We rent aircraft to police, fire and event crews, who handle them roughly and return them dirty. We need a petrol-electric hexacopter with folding arms and a loudspeaker on a pan and tilt mount, to address crowds and guide searches.

1. We take 120 a year. Aim for a works cost of 14,000 euros each, and 45,000 euros in all for tooling.
2. Dry mass with the loudspeaker is 18 kg. Take-off mass stays under the legal limit of 25 kg.
3. One filling gives 80 minutes of hover with the loudspeaker, with a fifth of the fuel left.
4. If the engine stops at full mass, 90 seconds of powered flight remain.
5. The payload mount is rated for 3 kg. It aims 140 degrees to each side, and from straight down to 20 degrees above level, in a 12 m/s wind.
6. The main supply is 48 V, to suit our depot. The aircraft works outdoors from -10 to 45 °C, also in rain.
7. Ready to fly, it fits a trailer platform 2.7 m across.
8. One person folds the arms without tools. Folded, with propellers off, it fits a van bay 1.5 m square and 0.6 m high.
9. It rides in the van on its own feet, fuelled, through jolts of 5 g.
10. It survives landings at 1 m/s at full take-off mass.
11. The crew can refuel, shut off the fuel and stop everything from outside, with no covers removed.
12. Our depot changes a leg or a motor with hand tools in 20 minutes.

The maker has machining, sheet-metal, welding, printing and assembly shops. Outside firms cast, forge, extrude, mould and form plastics and rubber, lay up composites, wind springs, coat parts and build circuit boards.

# The design

**What has to stay in the air**

Power decides most of this aircraft, so I start there. I allow 23.3 kg at take-off, under the legal 25. Six 762 mm propellers sweep 2.74 m². Ideal hover power is 229^1.5 / √(2 × 1.225 × 2.74) = 1,335 W. With a figure of merit of 0.7, 85% in motor and controller, and 40 W of electronics, the bus must give about 2,280 W, or 2,400 W in thin air at 45 °C.

The rotors stand 825 mm from the centre, which also puts neighbours 825 apart and leaves 63 mm between discs. The span is 2 × (825 + 381) = 2,412 mm. With the same gap, 864 mm propellers would need 2,718 mm and miss the platform. Propellers of 660 mm would raise the hot hover to about 2,760 W.

The generator set is bought: a 60 cc two-stroke (48 bore, 33 stroke) with its generator on the crankshaft. At 3.0 N m and 10,500 rpm the shaft gives 3.3 kW. After 10% loss and a cap at the controller, the bus gets 2,800 W, and 2,690 W at 45 °C. That is 12% over hot hover. A 50 cc set in proportion would give about 2,250 W hot and fall short.

Each rotor needs 1,335 / 0.7 / 6 = 318 W at 2,200 rpm, so 1.4 N m. I choose direct-drive outrunners rated 1.8 N m and 2.8 peak. At 85 rpm/V they have voltage to spare for 3,100 rpm. I expect about 42 kgf in all at full throttle, or 69 N a rotor. The motors' own bearings carry it.

**Fire below, fuel above**

Two 2 mm plates of 7075 aluminium, 40 mm apart, form the centre. Six milled root blocks, posts and upright webs join them. The engine hangs below on four rubber isolators. The tank sits above, centred on the rotors, so burning fuel hardly shifts the trim. A tank beside the engine would shorten the hose but put petrol next to the silencer. The lower plate has no large openings over the engine bay and serves as firewall, with grommets for leads and hose. A bright 1 mm shield hangs between it and the silencer.

Batteries go aft, and the autopilot and payload forward. The tank is rotomoulded HDPE of about 4 litres, with every fitting in its roof, so no joint lies under the fuel. Two bent straps hold it down on foam.

Carbon plates and tubes would be lighter. I give up that mass for the cost aim: laser-cut aluminium plates carry all their slots and holes from one operation, and sawn tubes need no tooling. For the same reason the shell is vacuum formed in 1.6 mm ASA over simple raised tools. The dome overhangs, so its lower edge is a separate bonded rim.

**Folding without loading the lock**

Arms that fold down would hang a rotor 468 mm below a plane only 375 mm above the ground. Arms that fold up would put the thrust moment on the lock. So the arms swing sideways on upright pins, 26 mm beside the tube's axis, into a ring round the body.

Thrust gives 69 N × 0.468 m = 32 N m at the longest arm's hinge. The fork's two cheeks are 32 mm apart between centres, so each takes 1 kN. On a bush 6 by 8 mm that is 21 MPa. The hardened pin carries this whether the lock is tight or not. An M5 swing bolt with a knurled nut draws the faces shut, and a sprung plunger catches the arm both open and folded.

The tubes are 30 mm with a 1 mm wall, section modulus 639 mm³. Full thrust on the 639 mm from rotor to root block makes 44 N m, or 69 MPa. Forks, tongues and motor mounts are milled from 6061 and share one slit socket, 45 mm deep, with a pin to clock the tube.

**Legs outside the shell**

Legs under the centre plate would crowd the engine and the swinging horn. I clamp them to the four diagonal stubs, 320 mm out, and turn them 38 degrees sideways. The feet then stand about 622 by 676 mm apart. Unturned, they would be only about 480 apart across the aircraft.

I take 370 N on a leg for the 1 m/s landing, an estimate still to be tested. A 5 g jolt gives 286 N. The foot is 163 mm out from the thigh, so the thigh sees 60 N m. A hollow oval 27 by 24 with 3 mm walls has 1,112 mm³, giving 54 MPa. Moist glass-filled nylon breaks at about 110, but the bolt holes, the bonded seam and the effect of heat are still to be worked out. It is moulded as two open halves that need no slides. The stub sees 370 N × 209 mm = 77 N m, or 121 MPa in bending.

**Aiming the horn**

Two hollow-shaft gimbal motors drive pan and tilt directly, 0.25 N m rated and 0.5 peak. A 12 m/s side wind puts about 1.1 N on the horn, 65 mm out: 0.07 N m. The speaker is set to balance on its tilt axis. Another payload of 3 kg must balance within 0.25 / 29.4 = 8.5 mm. A single bent arm joins the motors. Their own bearings carry the load, four silicone dampers carry the mount, and two catch posts hold it if the dampers tear.

The horn's farthest corner lies √(106² + 92²) = 140 mm from the point where the two axes cross, so the belly shell is cut back to 150 mm round the pan axis. The speaker's aerial is a helical one, 73 mm long, that ends inside the horn's mouth. A full whip would stand 82 mm out of it and meet the ground when pointed more than about 55 degrees down. With that whip and an uncut shell, the pan would narrow to 60 degrees each way at level and 25 at the top.

Speaker housing and horn are printed nylon, since their inner shapes would need costly moulds at 120 a year.

**Leads that survive the fold**

The generator feeds the bus 2,800 / 48 = 58 A at most, through 85 A stud terminals on the power board. An arm draws 22 A at most and has its own 30 A fuse there; without it, one shorted controller could pull down the bus and with it all six rotors. Arm leads run inside the tubes. A quarter turn about a pin 26 mm away takes 41 mm of cable, so they lie in waves with 55 mm of slack. Payload leads pass through the gimbal shafts. The fuel hose runs from the cock down through both plates.

**Building and mending**

The lower plate gets its posts, board and shield first, then stubs and outer arms. The engine follows from below, then webs, upper plate, tank, battery and avionics. Belly shell, legs, payload, dome and propellers come last. A leg leaves with two bolts. A motor leaves after its propeller, the pod's lid and four screws, but its three leads must first be drawn out of their plug, which is too big for the hole in the pod's roof.

**Against the brief**

- Cost: neither the 14,000 euros each nor the 45,000 for tooling is costed yet; both need quotes. Formed shell, laser-cut plates, sawn tubes and bought drive units serve it.
- Dry mass 18 kg: missed. I add up about 20.3 kg; aluminium in place of carbon is part of the reason. Carbon tubes and upper plate would save only about 0.7 of the missing 2.3 kg, so I ask the buyer: will 20.3 do, or is 18 worth a much dearer aircraft?
- Take-off under 25 kg: met at 23.3 kg, as an operating limit. Full fuel and a full 3 kg payload don't go together; with 3 kg on the mount, fuel falls to about 0.7 kg and the flight to less than half an hour.
- 80 minutes: to be tested. 2.4 kg of fuel at 0.75 kg/kWh and a mean 2,110 W gives 91.
- Engine stop: to be tested, above all in the cold. 98 Wh at 85% gives 2.1 minutes at 45 °C.
- Payload of 3 kg: to be tested on the mount.
- Aim: met with the aircraft level. Pan reaches 160 degrees each way at every tilt from straight down to 20 above level. The horn sweeps 140 mm round the pan axis; the shell begins at 150, and legs and engine stay beyond 155. The mount itself tilts on to 30 above level; there the horn's edge rises 106 sin 30° + 58 cos 30° = 103 mm above its axis, 15 mm below the shell that is left over it. A 12 m/s wind takes 0.07 of the motors' 0.25 N m, but also makes the aircraft lean; the lean must be worked out, as the tilt has no travel past straight down. A helical aerial hears less far than a whip, so its range is to be tested.
- 48 V: met as a nominal value; the controller holds the bus at 50 V to keep the cells nearly full. Rain, cold and heat: to be tested.
- Platform: met at 2.41 m.
- Folding by hand: met. Van bay: met at about 1.3 m square and 537 mm high. Taking the propellers off means 24 small screws and a key.
- 5 g jolts: to be tested. First the plunger that holds a folded arm must be worked out: sideways, the motor alone loads it with 0.28 × 49 × 0.468 = 6.4 N m.
- 1 m/s landing: to be tested. The weak spot is the leg's collar, which must resist 37 N m about the stub by friction and one small pin. Alone, the pin would dent the stub's 1 mm wall at 37 / 0.015 / 3 = 820 MPa, so the screws' grip must be calculated, and the collar lengthened to take more screws if it falls short.
- Refuelling, fuel cock and stop: met with the rotors at rest. The cap and cock stand in holes in the dome, and the stop button is on a side panel. No hand should reach past turning rotors, so ignition cut and disarm also come by radio.
- Repairs in 20 minutes: to be timed.

Three risks remain. The hover figure rests on my assumed rotor efficiency; harsher assumptions give up to 1.7 times the power, more than this set can supply, so one rotor goes on a thrust stand first. With crowds below, a shorted controller must not pull down the bus, and a forced short must show that the arm's fuse blows before the bus fails. A flight at full mass and 45 °C must show that the aircraft then stays up and steers: the rotor opposite the dead one has to idle, so four lift 23.3 / 4 = 5.8 kgf each, of about 7 in cool air. That takes 2.1 N m a motor, above the rated 1.8, for a time still to be settled. As neighbours turn opposite ways, the four can't control heading separately from lean towards the dead rotor: the controller must give up heading, or the rotor layout change. And the speaker must be parked level to land: pointed about 60 degrees down, the horn's rim clears flat ground by only 157 - 121 = 36 mm, before the legs give.

design.py (build123d, millimetres) builds the pieces and their assembly, and ends with product, the parts list, where each made piece names the folder of its shop programs. Its other words: bodies: what moves as one, the first standing still; joins: how the copies of a body hold; joints: a tree, each at 0 in the pose drawn; stops: copies that meet at the end of a range; loops: pins that close a linkage; cables: drawn only; order: each copy with the way it comes from, and how far; show: about six seconds of the product at work; yearly: how many are made in a year; spec: the ratings, loads, sizes and flows of such a product; drives: what moves each axis; tools: tool points with their payload; balances: it walks, flies, swims or balances. Part 1 of 4:

FILE: design.py
"""Petrol-electric hexacopter with folding arms and a loudspeaker on a pan and tilt mount. The nose points to +y."""

import functools
import math

from build123d import *


X, Y, Z = Vector(1, 0, 0), Vector(0, 1, 0), Vector(0, 0, 1)
UPWARD = (Align.CENTER, Align.CENTER, Align.MIN)
DOWNWARD = (Align.CENTER, Align.CENTER, Align.MAX)
CUT = Mode.SUBTRACT
PITCH = {2: 0.4, 3: 0.5, 4: 0.7, 5: 0.8, 6: 1, 16: 1}
CLEAR = {2: 2.4, 3: 3.4, 4: 4.5, 5: 5.5}
LEAD_IN = 0.5

# Layout. Heights are measured from the plane of the arms.
ARM_Z = 375
ARMS = range(6)
LEG_ARMS = (1, 2, 4, 5)
RED_ARM = 1
ROTOR_R = 825
SIDE_HINGE_R, LEG_HINGE_R = 357, 410
BLADE_ANGLES = (94, -31, -32, 42, 104, 35)

SKIN = 1.6
PLAN_HEX = [(1, 0), (0.975, 0.15), (0.89, 0.36), (0.76, 0.57), (0.61, 0.76), (0.47, 0.9), (0.27, 0.98), (0, 1)]
PLAN_FULL = [(1, 0), (0.995, 0.19), (0.97, 0.39), (0.9, 0.59), (0.76, 0.78), (0.56, 0.91), (0.3, 0.98), (0, 1)]
# Rows: height, half width, half length, blend from PLAN_HEX to PLAN_FULL, shift along y
DOME_ROWS = [(46, 234, 362, 0, 0), (58, 233, 361, 0, 0), (72, 229, 357, 0, 0), (86, 219, 346, 0, 0), (99, 200, 322, 0, 0),
             (111, 172, 285, 0, 0), (121, 138, 240, 0, 0), (128, 100, 190, 0, 0)]
RIM_ROWS = [(22, 213, 336, 0, 0), (27, 220, 345, 0, 0), (33, 226, 353, 0, 0), (39, 229.5, 357, 0, 0), (46, 231.4, 359.4, 0, 0)]
RIM_LAP = (52, 231.6, 359.6, 0, 0)  # the overhang can't leave one tool, so it is a bonded ring
BELT_ROWS = [(-18, 211, 330, 0, 0), (20, 213, 332, 0, 0)]
BOWL_ROWS = [(-258, 148, 245, 1, -35), (-218, 151, 252, 1, -31), (-178, 156, 261, 0.98, -26), (-138, 164, 272, 0.91, -20),
             (-98, 176, 286, 0.7, -12), (-58, 193, 306, 0.35, -4), BELT_ROWS[0]]
CROWN_Z, LIP_Z = DOME_ROWS[-1][0], -52
SKIRT = [(-222, LIP_Z), (-45, -250), (160, -214), (258, LIP_Z)]  # lower edge, as (y, z)
SKIRT_CORNER, LIP_FILLET = 16, 5
BELLY_OPENING = [(36, -277), (100, -250), (124, -215), (140, -150), (135, -45), (134, 80), (111, 160), (96, 250), (36, 275)]
NOTCH_W, NOTCH_Z = 36, -17
HORN_ROOM = (150, -100)  # radius round the pan axis, and top; the horn sweeps 140
FILLER_HOLE, COCK_HOLE = 58, 20  # both pass over what stands in them, so the dome lifts off a closed tank
VENT_D, VENT_AT = 48, (-140, -87)  # in each skirt, as (y, z)
TAIL_LAMP, TAIL_LAMP_Z, TAIL_LAMP_DIP, LAMP_SPIGOT = (27, 27, 5), 38, 27, 8
TAIL_PYLON, SIDE_PYLON = (0, -305, 116), (182, -120, 128)  # middle of the top face
PYLON_TOP, PYLON_BASE, PYLON_H, PYLON_HOLE, PYLON_BORE = 22, 44, 64, 14, 10.2
PUCK_D, PUCK_H = 86, 34

PLATE, DECK = 2, 20  # thickness; height of the plates' inner faces
TOP = DECK + PLATE
TIP_HALF, NOSE = 28, (58, 296)
ROOT_L, ROOT_W, ROOT_SHOULDER = 60, 46, 2
ROOT_SCREWS = [(x, y) for x in (7, 55) for y in (-19, 19)]
ROOT_WINDOW, ROOT_BOLT_X, ROOT_TAP = (14, 50, 41, 7), 8, 10  # from, to, width, corner
ROOT_PIN_X, ROOT_PIN_L = 55, 10  # clocks the stub while its glue sets
SIDE_ROOT_R = 126
WEB_L, WEB_TAB, WEB_TAB_X = 144, 16, 40
END_WEB_Y, FLANK_WEB, FLANK_WEB_ANGLE = 200, (158, 109), 105
# The rear left web carries the hand controls, in a bay under the dome's eave and away from the exhaust
PANEL_BAY, MAIN_PLUG_X, MAIN_PLUG_SCREW, START_X, STOP_X = 128, -38, 17, 4, 38
BUTTON_D, BUTTON_L, BUTTON_STROKE = 16, 22, 3  # panel switches with an M16 x 1 barrel
POST_D, POST_TAP = 8, 10
SPACERS = [(70, 72), (128, 100), (26, 280)]  # in each quarter
SHELL_POST, DOME_POST, BOARD_POST = (48, 286), (36, 142), (32, 32)
BOARD_POST_L, BOARD_R, BOARD_T = 14, 62, 1.6
STUD_R, STUD_HALF, LUG_EYE = 55, 8, 5  # the main leads end in ring lugs on two pairs of stud terminals
GENERATOR_INLET, BATTERY_INLET = (150, 1), (210, -1)  # azimuth of a pair, and the side of its plus stud, away from the mounting screw
ARM_CABLE, CLIP_BACK, SIGNAL_PLUG_R = 7, 26, 40  # the clips leave room to draw the arms' plugs
ARM_FUSE, ARM_FUSE_R = (10, 3, 3), 31
LEAD_HOLE, BATTERY_LEADS, GENERATOR_LEADS, HOSE_HOLE, HOSE_AT = 22, (0, -142), (-104, 52), 8, (128, 40)  # lined with grommets
LIVE_LAMP, LIVE_LAMP_AT = (16, 28), (0, -236)

TUBE_D, TUBE_WALL, TUBE_BORE = 30, 1, 30.1
WIRE_BORE = 22
SOCKET_D, SOCKET_L = 35, 45
KEEL_HALF, KEEL_DEPTH, KEEL_L, KEEL_FLAT = 6, 7.5, 20, 18
CLAMP_OFFSET, CLAMP_SEAT, CLAMP_PITCH, CLAMP_SPOT = 3, 5.5, 10, 6.2
SLIT, SAW_D, SAW_OFFSET, SLIT_L = 1.5, 40, 14.5, 17
PIN_D, PIN_L, PIN_X, PRESS = 3, 6, 15, 0.02  # ISO 2338 pins clock the tubes
FLANGE_D, FORK_T, TONGUE_T, HINGE_FLOOR = 40, 16, 12, 10
PIVOT_Y, PIVOT_D, KNUCKLE, FOLD = 26, 6, 8, 90  # on an upright pin the arms swing clockwise into a ring round the body
CHEEK, KNUCKLE_PLAY, KNUCKLE_GAP, RELIEF_Y, RELIEF_R = 8, 0.1, 0.2, 14.5, 3.2
RELIEF_DEPTH = KNUCKLE + KNUCKLE_GAP
BUSH_D, PIVOT_PLAY, PIVOT_HEAD, PIVOT_CLIP = 8, 0.03, (10, 2), (5, 11, 0.7)  # clip: groove, outside and thickness of DIN 6799 5
LAND_Y, FACE_RELIEF, WIRE_CHAMFER = 10, 0.2, 1  # the halves meet only beyond LAND_Y, far from the pivot
LOCK_Y, LOCK_LUG, LOCK_D, LOCK_SLOT = 30, 7, 5, 6.5  # a swing bolt draws the hinge shut
EYE, EYE_X, SWING_L, SWING_PIN_L, SWING_OPEN = (12, 6), -FORK_T / 2, 40, 14, 116  # DIN 444 M5: the eye's diameter and width
LOCK_NUT_KNURL, LOCK_NUT_COLLAR, LOCK_SEAT, LOCK_TURNS = (20, 4), (10, 7.5), (10.5, 1.5), 4  # DIN 466 M5; its collar sinks into the tongue, so the bolt can't slip out
LATCH_THREAD, LATCH_D, LATCH_HOLE, LATCH_STROKE = 6, 4, 4.2, 4  # an index plunger catches the arm both open and folded
FOLD_BLADES = (90, 60)  # angles to their arms of the two propellers that pass each other in a fold

# Motor pods
POD_L, POD_W, POD_H, POD_CORNER = 92, 46, 36, 7
CAVITY, CAVITY_CORNER, POD_ROOF = (84, 40), 14, 4
LID_T, LID_SCREW, LID_TAP = 2, (40.5, 17.5), 8
FINS, FIN_L, FIN_T, FIN_H, FIN_PITCH = 5, 80, 2, 4, 6.5
PHASE_HOLE, LAMP_HOLE = (-30, 12), (-6, 8.1)  # place and diameter
MOTOR_D, MOTOR_H, MOTOR_PCD, MOTOR_SHAFT = 87, 30, 36, 15  # motor base: four M4 on a 36 circle
HUB_D, HUB_T, HUB_BORE, HUB_PCD, PROP_WASHER_D = 36, 10, 10, 23, 32  # propeller hub: 10 bore, four M3 on a 23 circle
AEROFOIL = [(1, 0.06), (0.65, -0.12), (0.3, -0.34), (0.08, -0.3), (0, 0), (0.08, 0.42), (0.3, 0.66), (0.65, 0.5), (1, 0.06)]
# Blade rows: radius, chord, pitch angle, height of the leading edge, thickness
BLADE = [(12, 16, 2, 4, 6.5), (38, 26, 14, 7, 7), (66, 48, 25, 11, 6), (100, 63, 22, 12, 5.5), (140, 63, 17, 12, 5), (200, 54, 12, 12, 4),
         (260, 43, 9, 13, 3.2), (320, 31, 7.5, 15, 2.4), (360, 22, 6.5, 16, 1.8), (381, 11, 6, 17, 1.2)]
ESC, MOTOR_PLUG, MOTOR_PLUG_AT = (62, 30, 16), (10, 10, 8), (-12, -9.5, 21)  # the plug's back, above the lid

LEG_R, LEG_TWIST, LEG_TOP = 320, 38, -24
COLLAR_D, COLLAR_L = 37, 30
TANG, TANG_CORNER, TANG_PLAY, LEG_BOLTS = (18, 14, 40), 4.5, 0.15, (-34, -54)
TANG_SIDE_PLAY = 0.05  # the bolts clamp the halves on the tang's flats
STEM, STEM_L, STEM_CORNER, STEM_LEAD = 12, 48, 2, 1  # a square stem carries the tang on down the thigh
STEM_RIBS, RIB_T, RIB_PITCH, RIB_BACK, RIB_DRAFT = 3, 1.8, 8, 4, 1  # cross ribs in both halves bear on the stem's end
STEM_END = LEG_TOP - TANG[2] - STEM_L
KNEE_R, KNEE_ANGLE, SHIN_R, SHIN_ANGLE = 60, 55, 350, 17
LEG_SECTIONS = [(28, 25), (27, 24), (14, 14)]  # depth and width at the top, the knee and the ankle
LEG_FLAT, LEG_PLATE = 10.5, (14, 34, 1.5)
LEG_WALL, LEG_DRAFT, LEG_PEG, PEG_PLAY, PEG_SLOT = 3, 3, 2, 0.2, 1.5  # two bonded halves
LAP_H, LAP_W, LAP_PLAY = 1.5, 1.2, 0.15  # the bond runs along a lip and a rebate, from below the tang to the ankle
FOOT_D, FOOT_BORE, FOOT_L = 14.5, 10, 12

# Generator set and its cradle
CRANK_Y, CRANK_Z = -10, -160
BORE, STROKE, BARREL_D, CRANK_WEB_D, CRANK_PIN_D = 48, 33, 60, 72, 14  # 60 cc
CASE_D, FAN_D, GENERATOR_D, DRUM = 94, 124, 116, (44, 116)
SET_RPM = 10500
BOSS_HALF, BOSS_Z, BOSS_Y, RAIL_Y = 58, -86, 35, -25
RAIL_T, RAIL_BEND, RAIL_L, RAIL_FLANGE, RAIL_FOOT = 3, 4, 194, 30, (94, -96)
ISOLATOR_D, ISOLATOR_H, ISOLATOR_X, ISOLATOR_Y = 20, 15, 77, 85
RAIL_TOP = -TOP - ISOLATOR_H
CYLINDER_END, PORT_Y, EXHAUST_D, CYLINDER_FIN = -158, -108, 30, (92, 2, 86)
COWL, COWL_FRONT, COWL_H, COWL_WALL, COWL_CORNER = (-112, CYLINDER_FIN[0] / 2 + 1, CYLINDER_END - 4), -64.5, CYLINDER_FIN[2] + 6, 1.5, 45  # left, right and rear faces
SILENCER, SILENCER_AT = (100, 120, 50), (0, -132, -85)
TAILPIPE_X, TAILPIPE_KNEE, TAILPIPE_END, TAILPIPE_DIP = 30, -202, 18, 25  # blows aft and down, clear of the shell
SHIELD, SHIELD_Y, SHIELD_T, SHIELD_BEND, SHIELD_LIP, SHIELD_POST = (108, 164), -144, 1, 1.5, 14, (40, 44)  # bright, over silencer and tailpipe
CARB_X, CARB_Z, SERVO_X, LINKAGE_Y = 44, -230, 90, PORT_Y - 20
LEVER_R, LEVER_T, LEVER_PIN, LINK_T, LINK_W, THROTTLE = 14, 2, 3, 1, 7, 75
SERVO_EARS, SERVO_PLATE_Y = (-14, 30), PORT_Y - 8
RECTIFIER, RECTIFIER_Y, RECTIFIER_SCREW, RECTIFIER_FAN = (104, 72, 34), 118, (46, 26), (60, 60, 15)  # ahead of the engine, in cool air

# Tank, battery and avionics
PAD, PAD_Y, PAD_FITTED = (180, 20, 6), 104, 4  # closed-cell nitrile foam, squeezed by a third
TANK, TANK_CORNER, TANK_EDGE, TANK_WALL = (230, 256, 82), 40, 12, 3
TANK_Z = TOP + PAD_FITTED
TANK_TOP = TANK_Z + TANK[2]
NECK_D, NECK_BORE, NECK_TOP, NECK_ROOT = 42, 38, 134, 6
FITTING_X, FITTING_HOLE = 58, 12  # cock and level sender stand in the roof, so no opening lies under the fuel
COCK_D, COCK_PLUG, COCK_PORT_Z, COCK_TAIL, HOSE_D, HOSE_BORE = 16, 6, 8, 22, 5, 3
APRON, APRON_STRETCH, CLUNK = (76, 36, 2), 1, (14, 20)  # the apron keeps rain and spilt fuel out of the dome
STRAP_Y, STRAP_W, STRAP_T, STRAP_BEND, STRAP_PLAY, STRAP_FOOT, STRAP_SCREW_X, GROOVE = 62, 16, 1.5, 2, 0.8, 19, 127, 4
PACK, PACK_Y, MANAGER = (34, 105, 33), -211, (102, 70, 12)
ANTENNA_HUB, ANTENNA_HUB_Y, HUB_PLUG = (40, 24, 10), -168, (9, 5, 8)
TRAY_FLOOR, TRAY_WALL, TRAY_H, TRAY_EAR, BAND, PACK_PLAY, STRAP_SEAT = 4, 2, 14, (63, 21), (20, 1.5), 2, 2
DAMPER_D, DAMPER_H = 14, 15
AVIONICS, AVIONICS_Y, AVIONICS_DAMPER = (124, 100), 210, (52, 36)
AUTOPILOT, TAPE, AVIONICS_Z = (94, 44, 16), 1, TOP + DAMPER_H + PLATE
AUTOPILOT_Y, RADIO_Y, REGULATOR, REGULATOR_Y, REGULATOR_PITCH = 232, 184, (24, 46, 12), 128, 28

# Pan and tilt mount and loudspeaker
PAN_Y, TILT_Z, TILT_POSE = 212, -218, 45
PAYLOAD_POST, PAYLOAD_POST_L, PAYLOAD_PLATE = 34, 70, 86
CATCH_Y, CATCH_L, CATCH_HOLE, CATCH_WASHER = 38, 20, 11, (15, 1.2)  # the payload hangs on these if its dampers tear
GIMBAL_CONTROLLER, GIMBAL_CONTROLLER_X = (26, 52, 14), 29
GIMBAL_D, GIMBAL_H, GIMBAL_STATOR, GIMBAL_BORE, GIMBAL_SCREW, GIMBAL_TAP = 56, 26, 8, 12, 10, 7
PAYLOAD_Z = -TOP - PAYLOAD_POST_L
DAMPER_PLATE_Z = PAYLOAD_Z - PLATE - DAMPER_H
YOKE_Z = DAMPER_PLATE_Z - PLATE - GIMBAL_H
YOKE_T, YOKE_W, YOKE_BEND, YOKE_WIRE = 3, 46, 24, (-41, 8)
CAN_D, CAN_WALL, CAN_BACK, CAN_DOME, CAN_FRONT, CAN_PAD = 76, 2.5, -58, 30, 16, (33, 40, 30)  # pad: inner face, outer face, width
YOKE_X = CAN_PAD[1] + GIMBAL_H
CAN_SCREW, CAN_BOSS, THROAT_T, DRIVER, DRIVER_SCREW = 22.5, 7, 3, (54, 36), 23
DRIVER_Z = 5  # so far back that the speaker balances on its tilt axis, a trace heavy at the tail
# Horn rows: distance from the tilt axis, width, height, corner radius
HORN = [(CAN_FRONT, 76, 76, 37.9), (26, 78, 77, 37), (90, 162, 110, 26), (106, 168, 116, 26)]
HORN_WALL, WHIP_X, WHIP_TIP = 2, -30, 104  # the aerial ends inside the horn's mouth


def sin(degrees):
    return math.sin(math.radians(degrees))


def cos(degrees):
    return math.cos(math.radians(degrees))


def corners(x, y, about=(0, 0)):
    return [(about[0] + a, about[1] + b) for a in (-x, x) for b in (-y, y)]


def ring(pcd):
    return corners(pcd / 2 * cos(45), pcd / 2 * sin(45))


def facing(point, way):
    """A place at the point whose z points the given way."""
    return Plane(point, z_dir=way).location


def rod(point, way, d, length, mode=Mode.ADD):
    """A round boss or bore in the piece being built."""
    add(Solid.make_cylinder(d / 2, length, Plane(point, z_dir=way)), mode=mode)


def lathed(*profile):
    """The solid of revolution about z of an outline of (radius, z)."""
    with BuildPart() as part:
        with BuildSketch(Plane.XZ):
            Polygon(*profile, align=None)
        revolve(axis=Axis.Z)
    return part.part


@functools.cache
def tapped(d, depth):
    """A blind tapped hole with its drill's point, from z = 0 downward."""
    core, drilled = (d - PITCH[d]) / 2, depth + 2 * PITCH[d]
    return lathed((0, 0), (d / 2, 0), (d / 2, -depth), (core, -depth), (core, -drilled), (0, -drilled - core * sin(20) / cos(20)))


def seat(depth):
    """The bore for an arm tube with its lead-in, from z = 0 downward."""
    r = TUBE_BORE / 2
    return lathed((0, 0), (r + LEAD_IN, 0), (r, -LEAD_IN), (r, -depth), (0, -depth))


def rounded(points, radius):
    with BuildSketch() as outline:
        Polygon(*points, align=None)
        fillet(outline.vertices(), radius)
    face = outline.face()
    return face if face.normal_at().Z > 0 else -face


def mirrored(half):
    return [*half, *[(-x, y) for x, y in reversed(half)]]


def bent(points, thickness, radius):
    """The section of a bent sheet from the corners of its middle line."""
    with BuildSketch() as section:
        with BuildLine() as middle:
            FilletPolyline(*points, radius=radius + thickness / 2)
        trace(middle.line, thickness)
    return section.sketch


def hinge_r(k):
    return LEG_HINGE_R if k in LEG_ARMS else SIDE_HINGE_R


def root_r(k):
    return hinge_r(k) - SIDE_HINGE_R + SIDE_ROOT_R


def on_arm(k, r, across=0):
    return r * cos(60 * k) - across * sin(60 * k), r * sin(60 * k) + across * cos(60 * k)


def on_stud(inlet, pole, out=0):
    """An inlet's plus (1) or minus (-1) stud on the power board, or a spot further out along its lug."""
    azimuth, side = inlet
    return on_arm(azimuth / 60, STUD_R + out, pole * side * STUD_HALF)


# ---------------------------------------------------------------- shell

def plan(z, half_width, half_length, blend, shift):
    quarter = [(half_width * (a + (c - a) * blend), half_length * (b + (d - b) * blend)) for (a, b), (c, d) in zip(PLAN_HEX, PLAN_FULL)]
    half = quarter[:-1] + [(-x, y) for x, y in quarter[:0:-1]]
    points = [Vector(x, y + shift, z) for x, y in half + [(-x, -y) for x, y in half]]
    return Wire([Edge.make_spline(points, periodic=True, parameters=list(range(len(points) + 1)))])


def inset(rows, wall, crown=False):
    """The rows of the face that lies one wall further in; under a crown they sink as well."""
    inner = []
    for k, (z, half_width, half_length, *rest) in enumerate(rows):
        low, high = rows[max(k - 1, 0)], rows[min(k + 1, len(rows) - 1)]
        leans = [math.atan2(low[i] - high[i], high[0] - low[0]) for i in (1, 2)]
        sink = 0 if not crown or k == 0 else wall if k == len(rows) - 1 else wall * math.sin(leans[0])
        side, end = ((wall - sink * math.sin(lean)) / math.cos(lean) for lean in leans)
        inner.append((z - sink, half_width - side, half_length - end, *rest))
    return inner


def hull(rows):
    return Solid.make_loft([plan(*row) for row in rows])


def run_on(row, by):
    """A drafted continuation of an open end."""
    z, half_width, half_length, *rest = row
    return hull([row, (z + by, half_width + abs(by) / 20, half_length + abs(by) / 20, *rest)])


def dome_rows(wall, count=12):
    """Evenly spaced along a fair curve through the dome's rows."""
    curve = Edge.make_spline([Vector(row[:3]) for row in DOME_ROWS])
    return inset([(*(curve @ (k / count)), 0, 0) for k in range(count + 1)], wall, crown=True)


@functools.cache
def dome_body(wall):
    return hull(dome_rows(wall))


def dome_holes():
    """Places and diameters of the holes in the dome."""
    pylons = [TAIL_PYLON[:2], SIDE_PYLON[:2], (-SIDE_PYLON[0], SIDE_PYLON[1])]
    return [((0, 0), FILLER_HOLE), ((FITTING_X, 0), COCK_HOLE), *[(at, PYLON_HOLE) for at in pylons]]


def make_dome():
    with BuildPart() as part:
        add(dome_body(0))
        add(dome_body(SKIN), mode=CUT)
        with BuildSketch(Plane.XY.offset(CROWN_Z + 1)):
            for at, d in dome_holes():
                with Locations(at):
                    Circle(d / 2)
            with Locations(corners(*DOME_POST)):
                Circle(CLEAR[4] / 2)
        extrude(amount=-CROWN_Z, mode=CUT)
    return part.part


def rim_body(wall):
    rows = inset(RIM_ROWS, wall)
    with BuildPart() as part:
        add(hull(rows))
        add(hull([rows[-1], (RIM_LAP[0], rows[-1][1] + RIM_LAP[1] - RIM_ROWS[-1][1], rows[-1][2] + RIM_LAP[2] - RIM_ROWS[-1][2], 0, 0)]))
        if wall:
            split(bisect_by=Plane.XY.offset(RIM_ROWS[0][0] + wall))
    return part.part


def rim_opening():
    with BuildSketch() as opening:
        add(plate_outline())
        offset(amount=4)
    return opening.sketch


@functools.cache
def tail_lamp_seat():
    """On the rim's tail, looking aft and down."""
    spot = rim_body(0).find_intersection_points(Axis((0, -2 * DOME_ROWS[0][2], TAIL_LAMP_Z), Y))[0][0]
    return Plane(spot, x_dir=X, z_dir=(0, -cos(TAIL_LAMP_DIP), -sin(TAIL_LAMP_DIP)))


def make_dome_rim():
    lamp = tail_lamp_seat()
    with BuildPart() as part:
        add(rim_body(0))
        add(rim_body(SKIN), mode=CUT)
        extrude(rim_opening(), CROWN_Z, dir=Z, mode=CUT)
        rod(lamp.offset(SKIN).origin, -lamp.z_dir, LAMP_SPIGOT + 0.1, 4 * SKIN, CUT)
    return part.part


def make_tail_lamp():
    """A square status lamp with a round lens, on a collar and a spigot."""
    collar = 2
    with BuildPart() as part:
        add(Pos(Z=collar) * make_block(TAIL_LAMP))
        rod((0, 0, 0), Z, LAMP_SPIGOT + 4, collar)
        rod((0, 0, 0), -Z, LAMP_SPIGOT, 6)
        rod((0, 0, collar + TAIL_LAMP[2]), -Z, 16, 1, CUT)
    return part.part


def belly_body(wall):
    belt = inset(BELT_ROWS, wall)
    with BuildPart() as part:
        add(hull(inset(BOWL_ROWS, wall)[:-1] + belt[:1]))
        with BuildSketch(Plane.YZ) as side:
            Polygon((-400, LIP_Z), *SKIRT, (400, LIP_Z), (400, TOP), (-400, TOP), align=None)
            fillet(side.vertices().filter_by_position(Axis.X, -300, 300), SKIRT_CORNER)
            if wall:
                offset(amount=-wall)
        extrude(amount=300, both=True, mode=Mode.INTERSECT)
        fillet([e for e in part.edges() if (e @ 0.5).Z < LIP_Z + 2 and abs((e @ 0).Y - (e @ 0.4).Y) > 0.01 and e.geom_type != GeomType.LINE], LIP_FILLET - wall)
        add(hull(belt))
    return part.part


def belly_opening():
    return rounded(mirrored(BELLY_OPENING), 40)


def make_belly_shell():
    """Belt, bowl and both skirts in one, with a return lip round the open belly."""
    with BuildPart() as part:
        add(belly_body(0))
        add(belly_body(SKIN), mode=CUT)
        with BuildSketch(Plane.XY.offset(LIP_Z + 10)):
            add(belly_opening())
            with Locations(corners(*SHELL_POST)):
                Circle(CLEAR[4] / 2)
        extrude(amount=BOWL_ROWS[0][0], mode=CUT)
        with BuildSketch(Plane.XY.offset(NOTCH_Z)):
            with PolarLocations(250, len(ARMS)):
                Rectangle(200, NOTCH_W)
            with Locations(panel_place()):
                Rectangle(PANEL_BAY, 100, align=(Align.CENTER, Align.MAX))
        extrude(amount=2 * TOP, mode=CUT)
        rod((-BELT_ROWS[0][1], *VENT_AT), X, VENT_D, 2 * BELT_ROWS[0][1], CUT)
        rod((0, PAN_Y, HORN_ROOM[1]), -Z, 2 * HORN_ROOM[0], -BOWL_ROWS[0][0], CUT)
    return part.part


def make_pylon(at):
    """Stands where it sits on the dome, with a spigot through it."""
    x, y, top = at
    with BuildPart() as part:
        with Locations(at):
            Cone(PYLON_BASE / 2, PYLON_TOP / 2, PYLON_H, align=DOWNWARD)
        add(Pos(Z=0.1) * dome_body(0), mode=CUT)
        skin = dome_body(0).find_intersection_points(Axis((x, y, top), -Z))[0][0].Z
        rod(at, -Z, PYLON_HOLE - 0.5, top - skin + 12)
        rod(at, -Z, PYLON_BORE, PYLON_H, CUT)
    return part.part


def make_tail_pylon():
    return make_pylon(TAIL_PYLON)


def make_right_pylon():
    return make_pylon(SIDE_PYLON)


def make_left_pylon():
    with BuildPart() as part:
        add(mirror(make_right_pylon(), Plane.YZ, mode=Mode.PRIVATE))
    return part.part


def make_gnss_antenna():
    with BuildPart() as part:
        add(lathed((0, 0), (PUCK_D / 2 - 9, 0), (PUCK_D / 2, 6), (PUCK_D / 2, PUCK_H), (0, PUCK_H)))
        fillet(part.edges().sort_by(Axis.Z)[-1], 22)
        rod((0, 0, 0), -Z, 10, 8)
    return part.part


# ---------------------------------------------------------------- centre frame

def plate_outline():
    half = [on_arm(k, root_r(k) + ROOT_L + 2, side * TIP_HALF) for k in (-1 % 6, 0, 1) for side in (-1, 1)]
    return rounded(mirrored([(NOSE[0], -NOSE[1]), *half, NOSE]), 8)


def panel_place():
    """Its x runs aft along the panel and its y inward."""
    return Location((-FLANK_WEB[0], -FLANK_WEB[1]), FLANK_WEB_ANGLE - 180)


def web_places():
    flanks = [Location((a * FLANK_WEB[0], b * FLANK_WEB[1]), a * b * FLANK_WEB_ANGLE) for a, b in corners(1, 1)[1:]]
    return [Pos(0, END_WEB_Y), Pos(0, -END_WEB_Y), *flanks]


def spacer_spots():
    return [at for spot in SPACERS for at in corners(*spot)]


def root_spots():
    return [on_arm(k, root_r(k) + x, y) for k in ARMS for x, y in ROOT_SCREWS]


def bolt_spots():
    return [on_arm(k, root_r(k) + ROOT_BOLT_X) for k in ARMS]


def make_plate(holes, windows):
    """What both plates share, with the plate's own M4 holes and windows."""
    with BuildPart() as part:
        with BuildSketch():
            add(plate_outline())
            with Locations([*root_spots(), *bolt_spots(), *spacer_spots(), *holes]):
                Circle(CLEAR[4] / 2, mode=CUT)
            with Locations([*web_places(), panel_place()]), GridLocations(2 * WEB_TAB_X, 0, 2, 1):
                SlotOverall(WEB_TAB + 2.4, PLATE + 0.25, mode=CUT)
            add(windows, mode=CUT)
        extrude(amount=PLATE)
    return part.part


def window(x0, x1, y0, y1, radius=8):
    return rounded([(x0, y0), (x1, y0), (x1, y1), (x0, y1)], radius)


def port(at, d):
    return Pos(*at) * Face(Wire.make_circle(d / 2))


def in_quarters(points):
    return [rounded([(a * x, b * y) for x, y in points], 6) for a, b in corners(1, 1)]


ISOLATORS = corners(ISOLATOR_X, ISOLATOR_Y, (0, RAIL_Y))
RECTIFIER_SCREWS = corners(*RECTIFIER_SCREW, (0, RECTIFIER_Y))
SHIELD_POSTS = corners(*SHIELD_POST, (0, SHIELD_Y))
MAIN_PLUG_SCREWS = [(MAIN_PLUG_X + side * MAIN_PLUG_SCREW, 0) for side in (-1, 1)]
PAYLOAD_POSTS = corners(PAYLOAD_POST, PAYLOAD_POST, (0, PAN_Y))
STRAP_SCREWS = corners(STRAP_SCREW_X, STRAP_Y)
TRAY_SCREWS = corners(*TRAY_EAR, (0, PACK_Y))
AVIONICS_DAMPERS = corners(*AVIONICS_DAMPER, (0, AVIONICS_Y))


def make_lower_plate():
    """Closed over the whole engine bay: it is the firewall."""
    windows = [window(-24, 24, 158, 190), window(-24, 24, 210, 266), port(GENERATOR_LEADS, LEAD_HOLE), port(HOSE_AT, HOSE_HOLE), port(LIVE_LAMP_AT, LAMP_SPIGOT + 0.3),
               *[port(at, CLEAR[5]) for at in ISOLATORS]]
    return make_plate([*corners(*SHELL_POST), *corners(*BOARD_POST), *PAYLOAD_POSTS, *RECTIFIER_SCREWS, *SHIELD_POSTS], windows)


def make_upper_plate():
    windows = [window(-58, 58, -88, 88, 24), window(-27, 27, 122, 190), window(-40, 40, 210, 266), window(-44, 44, -266, -210),
               window(72, 112, -22, 22), window(-112, -72, -22, 22), *in_quarters([(82, 34), (112, 34), (112, 88), (82, 88)]),
               *in_quarters([(140, 34), (169, 34), (154, 90), (140, 90)]), *in_quarters([(112, 112), (148, 112), (139, 146), (124, 146)]),
               port(BATTERY_LEADS, LEAD_HOLE), port(HOSE_AT, HOSE_HOLE)]
    return make_plate([*corners(*DOME_POST), *STRAP_SCREWS, *TRAY_SCREWS, *AVIONICS_DAMPERS], windows)


def web_outline():
    with BuildSketch() as outline:
        Rectangle(WEB_L, 2 * DECK)
        with GridLocations(2 * WEB_TAB_X, 0, 2, 1):
            Rectangle(WEB_TAB, 2 * TOP - 0.4)
    return outline.sketch


def make_side_web():
    with BuildPart() as part:
        with BuildSketch():
            add(web_outline())
            with GridLocations(46, 0, 3, 1):
                SlotOverall(38, 26, mode=CUT)
        extrude(amount=PLATE)
    return part.part


def make_switch_panel():
    with BuildPart() as part:
        with BuildSketch():
            add(web_outline())
            with Locations((MAIN_PLUG_X, 0)):
                RectangleRounded(23, 13, 1, mode=CUT)
            with Locations(MAIN_PLUG_SCREWS):
                Circle(CLEAR[4] / 2, mode=CUT)
            with Locations((START_X, 0), (STOP_X, 0)):
                Circle(BUTTON_D / 2 + 0.15, mode=CUT)
        extrude(amount=PLATE)
    return part.part


def make_button_barrel():
    """Its bezel lies on z = 0."""
    r, floor = BUTTON_D / 2, -3 - BUTTON_STROKE
    return lathed((0, -BUTTON_L), (r, -BUTTON_L), (r, 0), (r + 1, 0), (r + 1, 2), (5.05, 2), (5.05, -1), (6.05, -1), (6.05, floor), (0, floor))


def make_button(mushroom):
    top = 2.5 + BUTTON_STROKE
    head = [(13, top), (13, top + 5), (10, top + 8), (0, top + 9)] if mushroom else [(0, top)]
    return lathed((0, -3), (6, -3), (6, -1), (5, -1), (5, top), *head)


def make_button_nut():
    with BuildPart() as part:
        with BuildSketch():
            RegularPolygon(19 / 2, 6, major_radius=False)
            Circle(BUTTON_D / 2, mode=CUT)
        extrude(amount=3)
    return part.part


def make_live_lamp():
    """Lit while the 48 V bus is live; it stands on z = 0, on a spigot."""
    d, high = LIVE_LAMP
    with BuildPart() as part:
        Cylinder(d / 2, high, align=UPWARD)
        fillet(part.edges().sort_by(Axis.Z)[-1], 6)
        rod((0, 0, 0), -Z, LAMP_SPIGOT, 6)
    return part.part


def root_outline():
    return window(0, ROOT_L, -ROOT_W / 2, ROOT_W / 2, 2)


def root_window():
    start, end, width, corner = ROOT_WINDOW
    return window(start, end, -width / 2, width / 2, corner)


def make_root_block():
    with BuildPart() as part:
        extrude(root_outline(), DECK, both=True)
        extrude(root_window(), DECK, both=True, mode=CUT)
        with Locations(facing((ROOT_L, 0, 0), X)):
            add(seat(ROOT_L - ROOT_SHOULDER), mode=CUT)
        rod((0, 0, 0), X, WIRE_BORE + 2, ROOT_L, CUT)
        with Locations([facing((x, y, side * DECK), side * Z) for x, y in ROOT_SCREWS for side in (-1, 1)]):
            add(tapped(4, ROOT_TAP), mode=CUT)
        with Locations((ROOT_BOLT_X, 0)):
            Hole(CLEAR[4] / 2)
        rod((ROOT_PIN_X, 0, 0), Y, PIN_D - PRESS, ROOT_W, CUT)
    return part.part


def post_through(length):
    return length < 2.6 * POST_TAP


def make_post(length):
    """A pillar along z with an M4 thread in each end."""
    with BuildPart() as part:
        Cylinder(POST_D / 2, length, align=UPWARD)
        chamfer(part.edges().filter_by(GeomType.CIRCLE), LEAD_IN)
        if post_through(length):
            Hole(2)
        else:
            with Locations(facing((0, 0, 0), -Z), Pos(Z=length)):
                add(tapped(4, POST_TAP), mode=CUT)
    return part.part


SPACER_L, SHELL_POST_L, DOME_POST_L = 2 * DECK, -TOP - LIP_Z - SKIN, CROWN_Z - SKIN - TOP


def make_spacer_post():
    return make_post(SPACER_L)


def make_shell_post():
    return make_post(SHELL_POST_L)


def make_dome_post():
    return make_post(DOME_POST_L)


def make_board_post():
    return make_post(BOARD_POST_L)


def make_payload_post():
    return make_post(PAYLOAD_POST_L)


def make_catch_post():
    return make_post(CATCH_L)


def make_power_board():
    with BuildPart() as part:
        with BuildSketch():
            RegularPolygon(BOARD_R, 12, major_radius=False, rotation=15)
            with Locations(corners(*BOARD_POST)):
                Circle(4.3 / 2, mode=CUT)
        extrude(amount=BOARD_T)
    return part.part


def make_arm_fuse():
    with BuildPart() as part:
        Box(*ARM_FUSE, align=UPWARD)
    return part.part


def make_cable_clip():
    """Stands on the lower plate and holds an arm's cable, which runs along x."""
    with BuildPart() as part:
        with Locations((0, 0, -DECK)):
            Box(12, 12, 1.5, align=UPWARD)
            Box(5, 3, DECK, align=UPWARD)
        rod((-2.5, 0, 0), X, ARM_CABLE + 3, 5)
        rod((-2.5, 0, 0), X, ARM_CABLE, 5, CUT)
    return part.part


# ---------------------------------------------------------------- arms

STUB_L = SIDE_HINGE_R - HINGE_FLOOR - SIDE_ROOT_R - ROOT_SHOULDER
TUBE_PIN_HOLE = PIN_D + 0.1


def tube_length(hinge):
    return ROTOR_R - POD_L / 2 - hinge - HINGE_FLOOR


def stub_holes(leg):
    """Place along the tube, side, diameter and depth of each hole."""
    pins = [ROOT_PIN_X - ROOT_SHOULDER, STUB_L - PIN_X] + [LEG_R - root_r(1) - ROOT_SHOULDER] * leg
    return [(ROOT_BOLT_X - ROOT_SHOULDER, Z, CLEAR[4], TUBE_D), *[(x, Y, TUBE_PIN_HOLE, 4) for x in pins]]


def arm_holes(length):
    return [(PIN_X, -Y, TUBE_PIN_HOLE, 4), (length - PIN_X, Y, TUBE_PIN_HOLE, 4)]


def make_tube(length, holes):
    with BuildPart() as part:
        with BuildSketch(Plane.YZ):
            Circle(TUBE_D / 2)
            Circle(TUBE_D / 2 - TUBE_WALL, mode=CUT)
        extrude(amount=length)
        for x, side, d, depth in holes:
            rod(x * X + side * TUBE_D / 2, -side, d, depth, CUT)
    return part.part


def make_side_stub():
    return make_tube(STUB_L, stub_holes(False))


def make_leg_stub():
    return make_tube(STUB_L, stub_holes(True))


def make_long_arm_tube():
    return make_tube(tube_length(SIDE_HINGE_R), arm_holes(tube_length(SIDE_HINGE_R)))


def make_short_arm_tube():
    return make_tube(tube_length(LEG_HINGE_R), arm_holes(tube_length(LEG_HINGE_R)))


def drawn_out(d, *lugs):
    """A circle with tangents out to flat-ended lugs, each (half width, height); the caller lays it on its plane."""
    r = d / 2
    with BuildSketch() as outline:
        Circle(r)
        for half, height in lugs:
            touch = math.atan2(abs(height), half) - math.acos(r / math.hypot(half, height))
            points = [(r * math.cos(touch), math.copysign(1, height) * r * math.sin(touch)), (half, height)]
            add(Face(Wire.make_polygon(mirrored(points) if height > 0 else mirrored(points)[::-1])))
    return outline.sketch


def socket_outline():
    return Plane.YZ * drawn_out(SOCKET_D, (KEEL_HALF, -SOCKET_D / 2 - KEEL_DEPTH))


def clamp_spots(mouth):
    """Seats of the two clamp screws of a socket whose mouth looks toward -x."""
    return [(mouth + (KEEL_L + side * CLAMP_PITCH) / 2, CLAMP_SEAT, -SOCKET_D / 2 - CLAMP_OFFSET) for side in (-1, 1)]


def clamp_holes(seats):
    """Spot face, clearance on the near side of the slit, thread on the far side."""
    for at in seats:
        rod(at, Y, CLAMP_SPOT, SOCKET_D, CUT)
        rod(at, -Y, CLEAR[3], CLAMP_SEAT, CUT)
        rod(at, -Y, 3, SOCKET_D, CUT)


def make_socket(floor, end):
    """A slit socket for an arm tube, from its mouth toward +x as far as end; the tube stops at floor."""
    mouth = floor - SOCKET_L
    with BuildPart() as part:
        extrude(Pos(mouth) * socket_outline(), end - mouth, dir=X)
        with Locations((mouth + KEEL_L, 0, -KEEL_FLAT)):
            Box(SOCKET_L, SOCKET_D, SOCKET_D, align=(Align.MIN, Align.CENTER, Align.MAX), mode=CUT)
        with Locations(facing((mouth, 0, 0), -X)):
            add(seat(SOCKET_L), mode=CUT)
        with BuildSketch(Plane.XZ):
            with Locations((mouth, -SOCKET_D / 2 - SAW_OFFSET)):
                SlotCenterToCenter(2 * SLIT_L, SAW_D)
        extrude(amount=SLIT / 2, both=True, mode=CUT)
        clamp_holes(clamp_spots(mouth))
        rod((floor - PIN_X, 0, 0), Y, PIN_D - PRESS, SOCKET_D, CUT)
    return part.part


def hinge_sizes(fork):
    """The side of a hinge half on which its pivot lies, and the thickness of its flange."""
    return (-1, FORK_T) if fork else (1, TONGUE_T)


def mating_plane(side):
    """Its x is upright, and its y runs toward the pivot."""
    return Plane((0, 0, 0), x_dir=-side * Z, z_dir=X)


def flange_outline(side):
    with BuildSketch() as outline:
        lean = math.degrees(math.asin((FLANGE_D / 2 - LOCK_LUG) / LOCK_Y))
        add(drawn_out(FLANGE_D, (FLANGE_D / 2, PIVOT_Y + KNUCKLE), (LOCK_LUG * cos(lean), -LOCK_Y - LOCK_LUG * sin(lean))))
        with Locations((0, -LOCK_Y)):
            Circle(LOCK_LUG)
    return mating_plane(side) * outline.sketch


def knuckle_bands(fork):
    """The spans in height that a hinge half's knuckles take, and those that it leaves to the other half."""
    outer = FLANGE_D / 2
    gap = outer - CHEEK
    tongue, past = gap - KNUCKLE_PLAY, outer + 4
    if fork:
        return [(-outer, -gap), (gap, outer)], [(-gap, gap)]
    return [(-tongue, tongue)], [(-past, -tongue), (tongue, past)]


def knuckle_relief(side, z0, z1):
    """Its floor stops the other half's knuckle just past the full fold."""
    return mating_plane(side) * window(z0, z1, RELIEF_Y, PIVOT_Y + KNUCKLE + 5, RELIEF_R)


def lock_slot(fork):
    """For the swing bolt's eye in the fork, and for its shank in the tongue."""
    side, _ = hinge_sizes(fork)
    return mating_plane(side) * window(-LOCK_SLOT / 2, LOCK_SLOT / 2, -LOCK_Y - 2 * LOCK_LUG, (LOCK_SLOT + EYE[0] * fork) / 2 - LOCK_Y, RELIEF_R)


EYE_ROOM = EYE[0] / 2 + 0.3 - EYE_X


def countersink(at, way, d, size=LEAD_IN):
    add(Solid.make_cone(d / 2 + size, d / 2, size, Plane(at, z_dir=way)), mode=CUT)


def make_hinge_half(fork):
    """The mating face is x = 0 and the socket looks toward -x."""
    (side, thick), (knuckles, reliefs) = hinge_sizes(fork), knuckle_bands(fork)
    pivot, lock = side * PIVOT_Y * Y, -side * LOCK_Y * Y
    with BuildPart() as part:
        extrude(flange_outline(side), thick, dir=-X)
        for z0, z1 in knuckles:
            with BuildSketch(Plane.XY.offset(z0)):
                with Locations(pivot):
                    Circle(KNUCKLE)
                split(bisect_by=Plane.YZ)
            extrude(amount=z1 - z0)
        for band in reliefs:
            extrude(knuckle_relief(side, *band), RELIEF_DEPTH, dir=-X, mode=CUT)
        extrude(mating_plane(side) * window(-FLANGE_D, FLANGE_D, -LAND_Y, PIVOT_Y - KNUCKLE, 1), FACE_RELIEF, dir=-X, mode=CUT)
        add(make_socket(-HINGE_FLOOR, -thick))
        with Locations(facing((-HINGE_FLOOR - SOCKET_L, 0, 0), -X)):
            add(seat(SOCKET_L), mode=CUT)
        rod((0, 0, 0), -X, WIRE_BORE, HINGE_FLOOR, CUT)
        countersink((0, 0, 0), -X, WIRE_BORE, WIRE_CHAMFER)
        rod(pivot - FLANGE_D * Z, Z, BUSH_D - PRESS if fork else PIVOT_D, 2 * FLANGE_D, CUT)
        countersink(pivot + knuckles[-1][1] * Z, -Z, BUSH_D - PRESS if fork else PIVOT_D)
        countersink(pivot + knuckles[0][0] * Z, Z, BUSH_D - PRESS if fork else PIVOT_D)
        extrude(lock_slot(fork), EYE_ROOM if fork else thick, dir=-X, mode=CUT)
        if fork:
            rod(lock + EYE_X * X - FLANGE_D * Z, Z, LOCK_D - PRESS, 2 * FLANGE_D, CUT)
            rod(pivot - RELIEF_DEPTH * X, -X, LATCH_THREAD, thick, CUT)
        else:
            rod(lock - thick * X, X, *LOCK_SEAT, CUT)
            for way in (X, Y):
                rod(pivot + way * KNUCKLE, -way, LATCH_HOLE, LATCH_STROKE, CUT)
    return part.part


def make_hinge_fork():
    return make_hinge_half(True)


def make_hinge_tongue():
    return make_hinge_half(False)


def make_hinge_bush():
    with BuildPart() as part:
        Cylinder(BUSH_D / 2, CHEEK, align=DOWNWARD)
        Hole(PIVOT_D / 2 + 0.01)
    return part.part


PIVOT_GRIP = FLANGE_D + 0.2


def make_hinge_pin():
    """A clevis pin with its head on z = 0. It carries the arm's weight and thrust, whether the lock is tight or not."""
    (head, high), (groove, _, clip), r = PIVOT_HEAD, PIVOT_CLIP, (PIVOT_D - PIVOT_PLAY) / 2
    under, end = -PIVOT_GRIP - clip - 0.05, -PIVOT_GRIP - 3
    return lathed((0, end), (r - LEAD_IN, end), (r, end + LEAD_IN), (r, under), (groove / 2, under), (groove / 2, -PIVOT_GRIP), (r, -PIVOT_GRIP), (r, 0), (head / 2, 0),
                  (head / 2, high - LEAD_IN), (head / 2 - LEAD_IN, high), (0, high))


LOCK_NUT_X, LOCK_NUT_H = TONGUE_T - LOCK_SEAT[1], LOCK_NUT_COLLAR[1] + LOCK_NUT_KNURL[1]


def make_swing_bolt():
    """Its eye stands on the z axis and its shank runs along x."""
    with BuildPart() as part:
        Cylinder(EYE[0] / 2, EYE[1])
        rod((0, 0, 0), X, LOCK_D, SWING_L)
        Hole(LOCK_D / 2 + 0.05)
    return part.part

def make_lock_nut():
    (d, high), (collar, neck) = LOCK_NUT_KNURL, LOCK_NUT_COLLAR
    with BuildPart() as part:
        Cylinder(collar / 2, neck, align=UPWARD)
        with BuildSketch(Plane.XY.offset(neck)):
            Circle(d / 2)
            with PolarLocations(d / 2, 30):
                Rectangle(0.8, 0.8, rotation=45, mode=CUT)
        extrude(amount=high)
        Hole(LOCK_D / 2)
    return part.part


LATCH_L, LATCH_HEX = FORK_T - RELIEF_DEPTH - KNUCKLE_GAP, 8


def make_latch_body():
    """Its thread runs from z = 0 downward."""
    with BuildPart() as part:
        with BuildSketch():
            RegularPolygon(LATCH_HEX / 2, 6, major_radius=False)
        extrude(amount=LATCH_HEX)
        rod((0, 0, 0), -Z, LATCH_THREAD, LATCH_L)
        rod((0, 0, LATCH_STROKE / 2), -Z, LATCH_D + 0.05, FORK_T, CUT)
        Hole(1.3)
    return part.part


def make_latch_pin():
    r, tip, step = LATCH_D / 2, -LATCH_L - LATCH_STROKE, -LATCH_STROKE / 2
    knob = [(radius, LATCH_HEX + z) for radius, z in ((1.25, 0), (4, 0), (4, 6), (6, 8), (6, 11), (5, 12), (0, 12))]
    return lathed((0, tip), (r - 0.3, tip), (r, tip + 0.3), (r, step), (1.25, step), *knob)


def pod_outline():
    """Round at the tip, square where the socket begins."""
    with BuildSketch() as outline:
        Rectangle(POD_L, POD_W)
        fillet(outline.vertices().group_by(Axis.X)[-1], POD_CORNER)
    return outline.sketch


def pod_cavity():
    return window(-CAVITY[0] / 2, CAVITY[0] / 2, -CAVITY[1] / 2, CAVITY[1] / 2, CAVITY_CORNER)


def make_motor_mount():
    with BuildPart() as part:
        extrude(pod_outline(), POD_H / 2, both=True)
        add(make_socket(-POD_L / 2, -POD_L / 2))
        extrude(Pos(Z=-POD_H / 2) * pod_cavity(), POD_H - POD_ROOF, dir=Z, mode=CUT)
        rod((0, 0, 0), -X, WIRE_BORE, POD_L / 2, CUT)
        rod((0, 0, LAMP_HOLE[0]), X, LAMP_HOLE[1], POD_L / 2, CUT)
        with Locations(ring(MOTOR_PCD)):
            Hole(CLEAR[4] / 2, POD_H)
        with Locations((PHASE_HOLE[0], 0)):
            Hole(PHASE_HOLE[1] / 2, POD_H)
        with Locations([facing((x, y, -POD_H / 2), -Z) for x, y in corners(*LID_SCREW)]):
            add(tapped(3, LID_TAP), mode=CUT)
    return part.part


def make_pod_lid():
    """The speed controller's heat sink."""
    with BuildPart() as part:
        extrude(pod_outline(), LID_T, dir=-Z)
        with Locations((0, 0, -LID_T)), GridLocations(0, FIN_PITCH, 1, FINS):
            Box(FIN_L, FIN_T, FIN_H, align=DOWNWARD)
        with Locations(corners(*LID_SCREW)):
            Hole(CLEAR[3] / 2)
    return part.part


def make_block(size, corner=3):
    """A boxed electronic unit standing on z = 0."""
    with BuildPart() as part:
        Box(*size, align=UPWARD)
        fillet(part.edges().filter_by(Axis.Z), corner)
        chamfer(part.edges().group_by(Axis.Z)[-1], 1)
    return part.part


def make_speed_controller():
    """With a keyed socket on top, for the motor's and the lamp's leads."""
    (length, width, high), (x, y, z) = MOTOR_PLUG, MOTOR_PLUG_AT
    with BuildPart() as part:
        add(make_block(ESC))
        with Locations((x - length, y, z)):
            Box(length, width + 1, high + 2)
        add(Pos(MOTOR_PLUG_AT) * make_motor_plug(), mode=CUT)
    return part.part


def make_motor_plug():
    """Its back is x = 0; one corner is cut off as a key."""
    with BuildPart() as part:
        Box(*MOTOR_PLUG, align=(Align.MAX, Align.CENTER, Align.CENTER))
        chamfer(part.edges().filter_by(Axis.X).sort_by(Axis((0, 0, 0), Y - Z))[-1], 1.5)
    return part.part


def make_pod_lamp():
    with BuildPart() as part:
        add(lathed((0, -8), (4, -8), (4, 0), (7, 0), (7, 2.5), (0, 2.5)))
        fillet(part.edges().sort_by(Axis.Z)[-1], 2)
    return part.part


def make_phase_grommet():
    """Lines the hole in the pod's roof, whose top is z = 0."""
    r = PHASE_HOLE[1] / 2
    return lathed((r - 1.5, -POD_ROOF - 1), (r + 1.5, -POD_ROOF - 1), (r + 1.5, -POD_ROOF), (r, -POD_ROOF), (r, 0), (r + 0.8, 0), (r, 0.8), (r - 1.5, 0.8))


def make_motor_stator():
    with BuildPart() as part:
        add(lathed((MOTOR_SHAFT / 2 + 0.05, 0), (23, 0), (23, 1), (42, 1), (42, 2.5), (23, 2.5), (23, 8), (14, 8), (14, 12), (29, 12), (29, 15),
                   (14, 15), (14, 22), (MOTOR_SHAFT / 2 + 0.05, 22)))
        with PolarLocations(32, 8):
            Box(13, 14, 6, mode=CUT)
        with Locations(ring(MOTOR_PCD)):
            Cylinder(2, 7.5, align=UPWARD, mode=CUT)
    return part.part


def make_motor_winding():
    """36 wound teeth."""
    with BuildPart() as part:
        with BuildSketch(Plane.XY.offset(6)):
            Circle(31)
            with PolarLocations(35, 36):
                Rectangle(11, 4.4)
            Circle(29, mode=CUT)
        extrude(amount=14)
    return part.part


def make_motor_bell():
    r = MOTOR_D / 2
    with BuildPart() as part:
        add(lathed((0, 1), (MOTOR_SHAFT / 2, 1), (MOTOR_SHAFT / 2, 22.05), (16, 22.05), (16, 24), (r - 2.5, 21), (r - 2.5, 3), (r, 3), (r, 21.5), (r - 3, 23.5),
                   (16, 27), (16, MOTOR_H), (HUB_BORE / 2 - 0.02, MOTOR_H), (HUB_BORE / 2 - 0.02, MOTOR_H + 6), (0, MOTOR_H + 6)))
        with BuildSketch(Plane.XY.offset(21)):
            with PolarLocations(0, 6):
                add(rounded([(21, -6), (35, -14), (38, 0), (35, 14), (21, 6)], 2))
        extrude(amount=MOTOR_H, mode=CUT)
        with Locations([(x, y, MOTOR_H) for x, y in ring(HUB_PCD)]):
            Cylinder(1.5, 7, align=DOWNWARD, mode=CUT)
    return part.part


def blade_section(r, chord, angle, height, thickness):
    plane = Plane((r, 0, height), x_dir=(0, -cos(angle), -sin(angle)), z_dir=-X)
    lead = min(chord / 2, 14 - r / 50)
    points = [plane.from_local_coords((u * chord - lead, v * thickness)) - lead * sin(angle) * Z for u, v in AEROFOIL]
    return Wire([Edge.make_spline(points, parameters=list(range(len(points))))])


@functools.cache
def make_propeller_ccw():
    blade = Solid.make_loft([blade_section(*row) for row in BLADE])
    with BuildPart() as part:
        Cylinder(HUB_D / 2, HUB_T, rotation=(0, 0, 90), align=UPWARD)
        with PolarLocations(0, 2):
            add(blade)
        Hole(HUB_BORE / 2 + 0.02)
        with Locations(ring(HUB_PCD)):
            Hole(1.6)
    return part.part


def make_propeller_cw():
    with BuildPart() as part:
        add(mirror(make_propeller_ccw(), Plane.XZ, mode=Mode.PRIVATE))
    return part.part


def make_propeller_washer():
    with BuildPart() as part:
        with BuildSketch():
            Circle(PROP_WASHER_D / 2)
            Circle(HUB_BORE / 2, mode=CUT)
            with Locations(ring(HUB_PCD)):
                Circle(CLEAR[3] / 2, mode=CUT)
        extrude(amount=PLATE)
    return part.part


# ---------------------------------------------------------------- legs

COLLAR_SEATS = [(side * CLAMP_PITCH / 2, CLAMP_SEAT, COLLAR_D / 2 + CLAMP_OFFSET) for side in (-1, 1)]


def collar_outline():
    return Plane.YZ * drawn_out(COLLAR_D, (KEEL_HALF, COLLAR_D / 2 + KEEL_DEPTH), (COLLAR_L / 2, LEG_TOP))


def tang_outline(twist):
    return Rot(Z=twist) * window(-TANG[0] / 2, TANG[0] / 2, -TANG[1] / 2, TANG[1] / 2, TANG_CORNER)


def stem_outline(twist):
    return Rot(Z=twist) * window(-STEM / 2, STEM / 2, -STEM / 2, STEM / 2, STEM_CORNER)


def make_leg_bracket(twist):
    """A slit collar on the stub, with a stepped tang that turns the leg outward."""
    with BuildPart() as part:
        extrude(collar_outline(), COLLAR_L / 2, both=True)
        extrude(Pos(Z=LEG_TOP) * tang_outline(twist), TANG[2], dir=-Z)
        extrude(Pos(Z=STEM_END) * stem_outline(twist), STEM_L, dir=Z)
        chamfer(part.faces().sort_by(Axis.Z)[0].edges(), STEM_LEAD)
        with Locations([facing(side * X * COLLAR_L / 2, side * X) for side in (-1, 1)]):
            add(seat(COLLAR_L / 2), mode=CUT)
        Box(COLLAR_L, SLIT, COLLAR_D, align=UPWARD, mode=CUT)
        clamp_holes(COLLAR_SEATS)
        rod((0, 0, 0), Y, PIN_D - PRESS, COLLAR_D, CUT)
        across = Y.rotate(Axis.Z, twist)
        for z in LEG_BOLTS:
            rod(z * Z - across * TANG[1], across, CLEAR[4], 2 * TANG[1], CUT)
    return part.part


def make_right_hand_leg_bracket():
    return make_leg_bracket(-LEG_TWIST)


def make_left_hand_leg_bracket():
    return make_leg_bracket(LEG_TWIST)


SHIN_DROP = SHIN_R * (sin(KNEE_ANGLE) - sin(SHIN_ANGLE))
KNEE_Z = -ARM_Z + FOOT_D / 2 + FOOT_L * cos(SHIN_ANGLE) + SHIN_DROP + KNEE_R * sin(KNEE_ANGLE)


def on_knee(angle):
    return Plane((KNEE_R * (1 - cos(angle)), 0, KNEE_Z - KNEE_R * sin(angle)), x_dir=Y, z_dir=(sin(angle), 0, -cos(angle)))


def on_shin(angle):
    step = Vector(cos(angle) - cos(KNEE_ANGLE), 0, sin(angle) - sin(KNEE_ANGLE)) * SHIN_R
    return Plane(on_knee(KNEE_ANGLE).origin + step, x_dir=Y, z_dir=(sin(angle), 0, -cos(angle)))
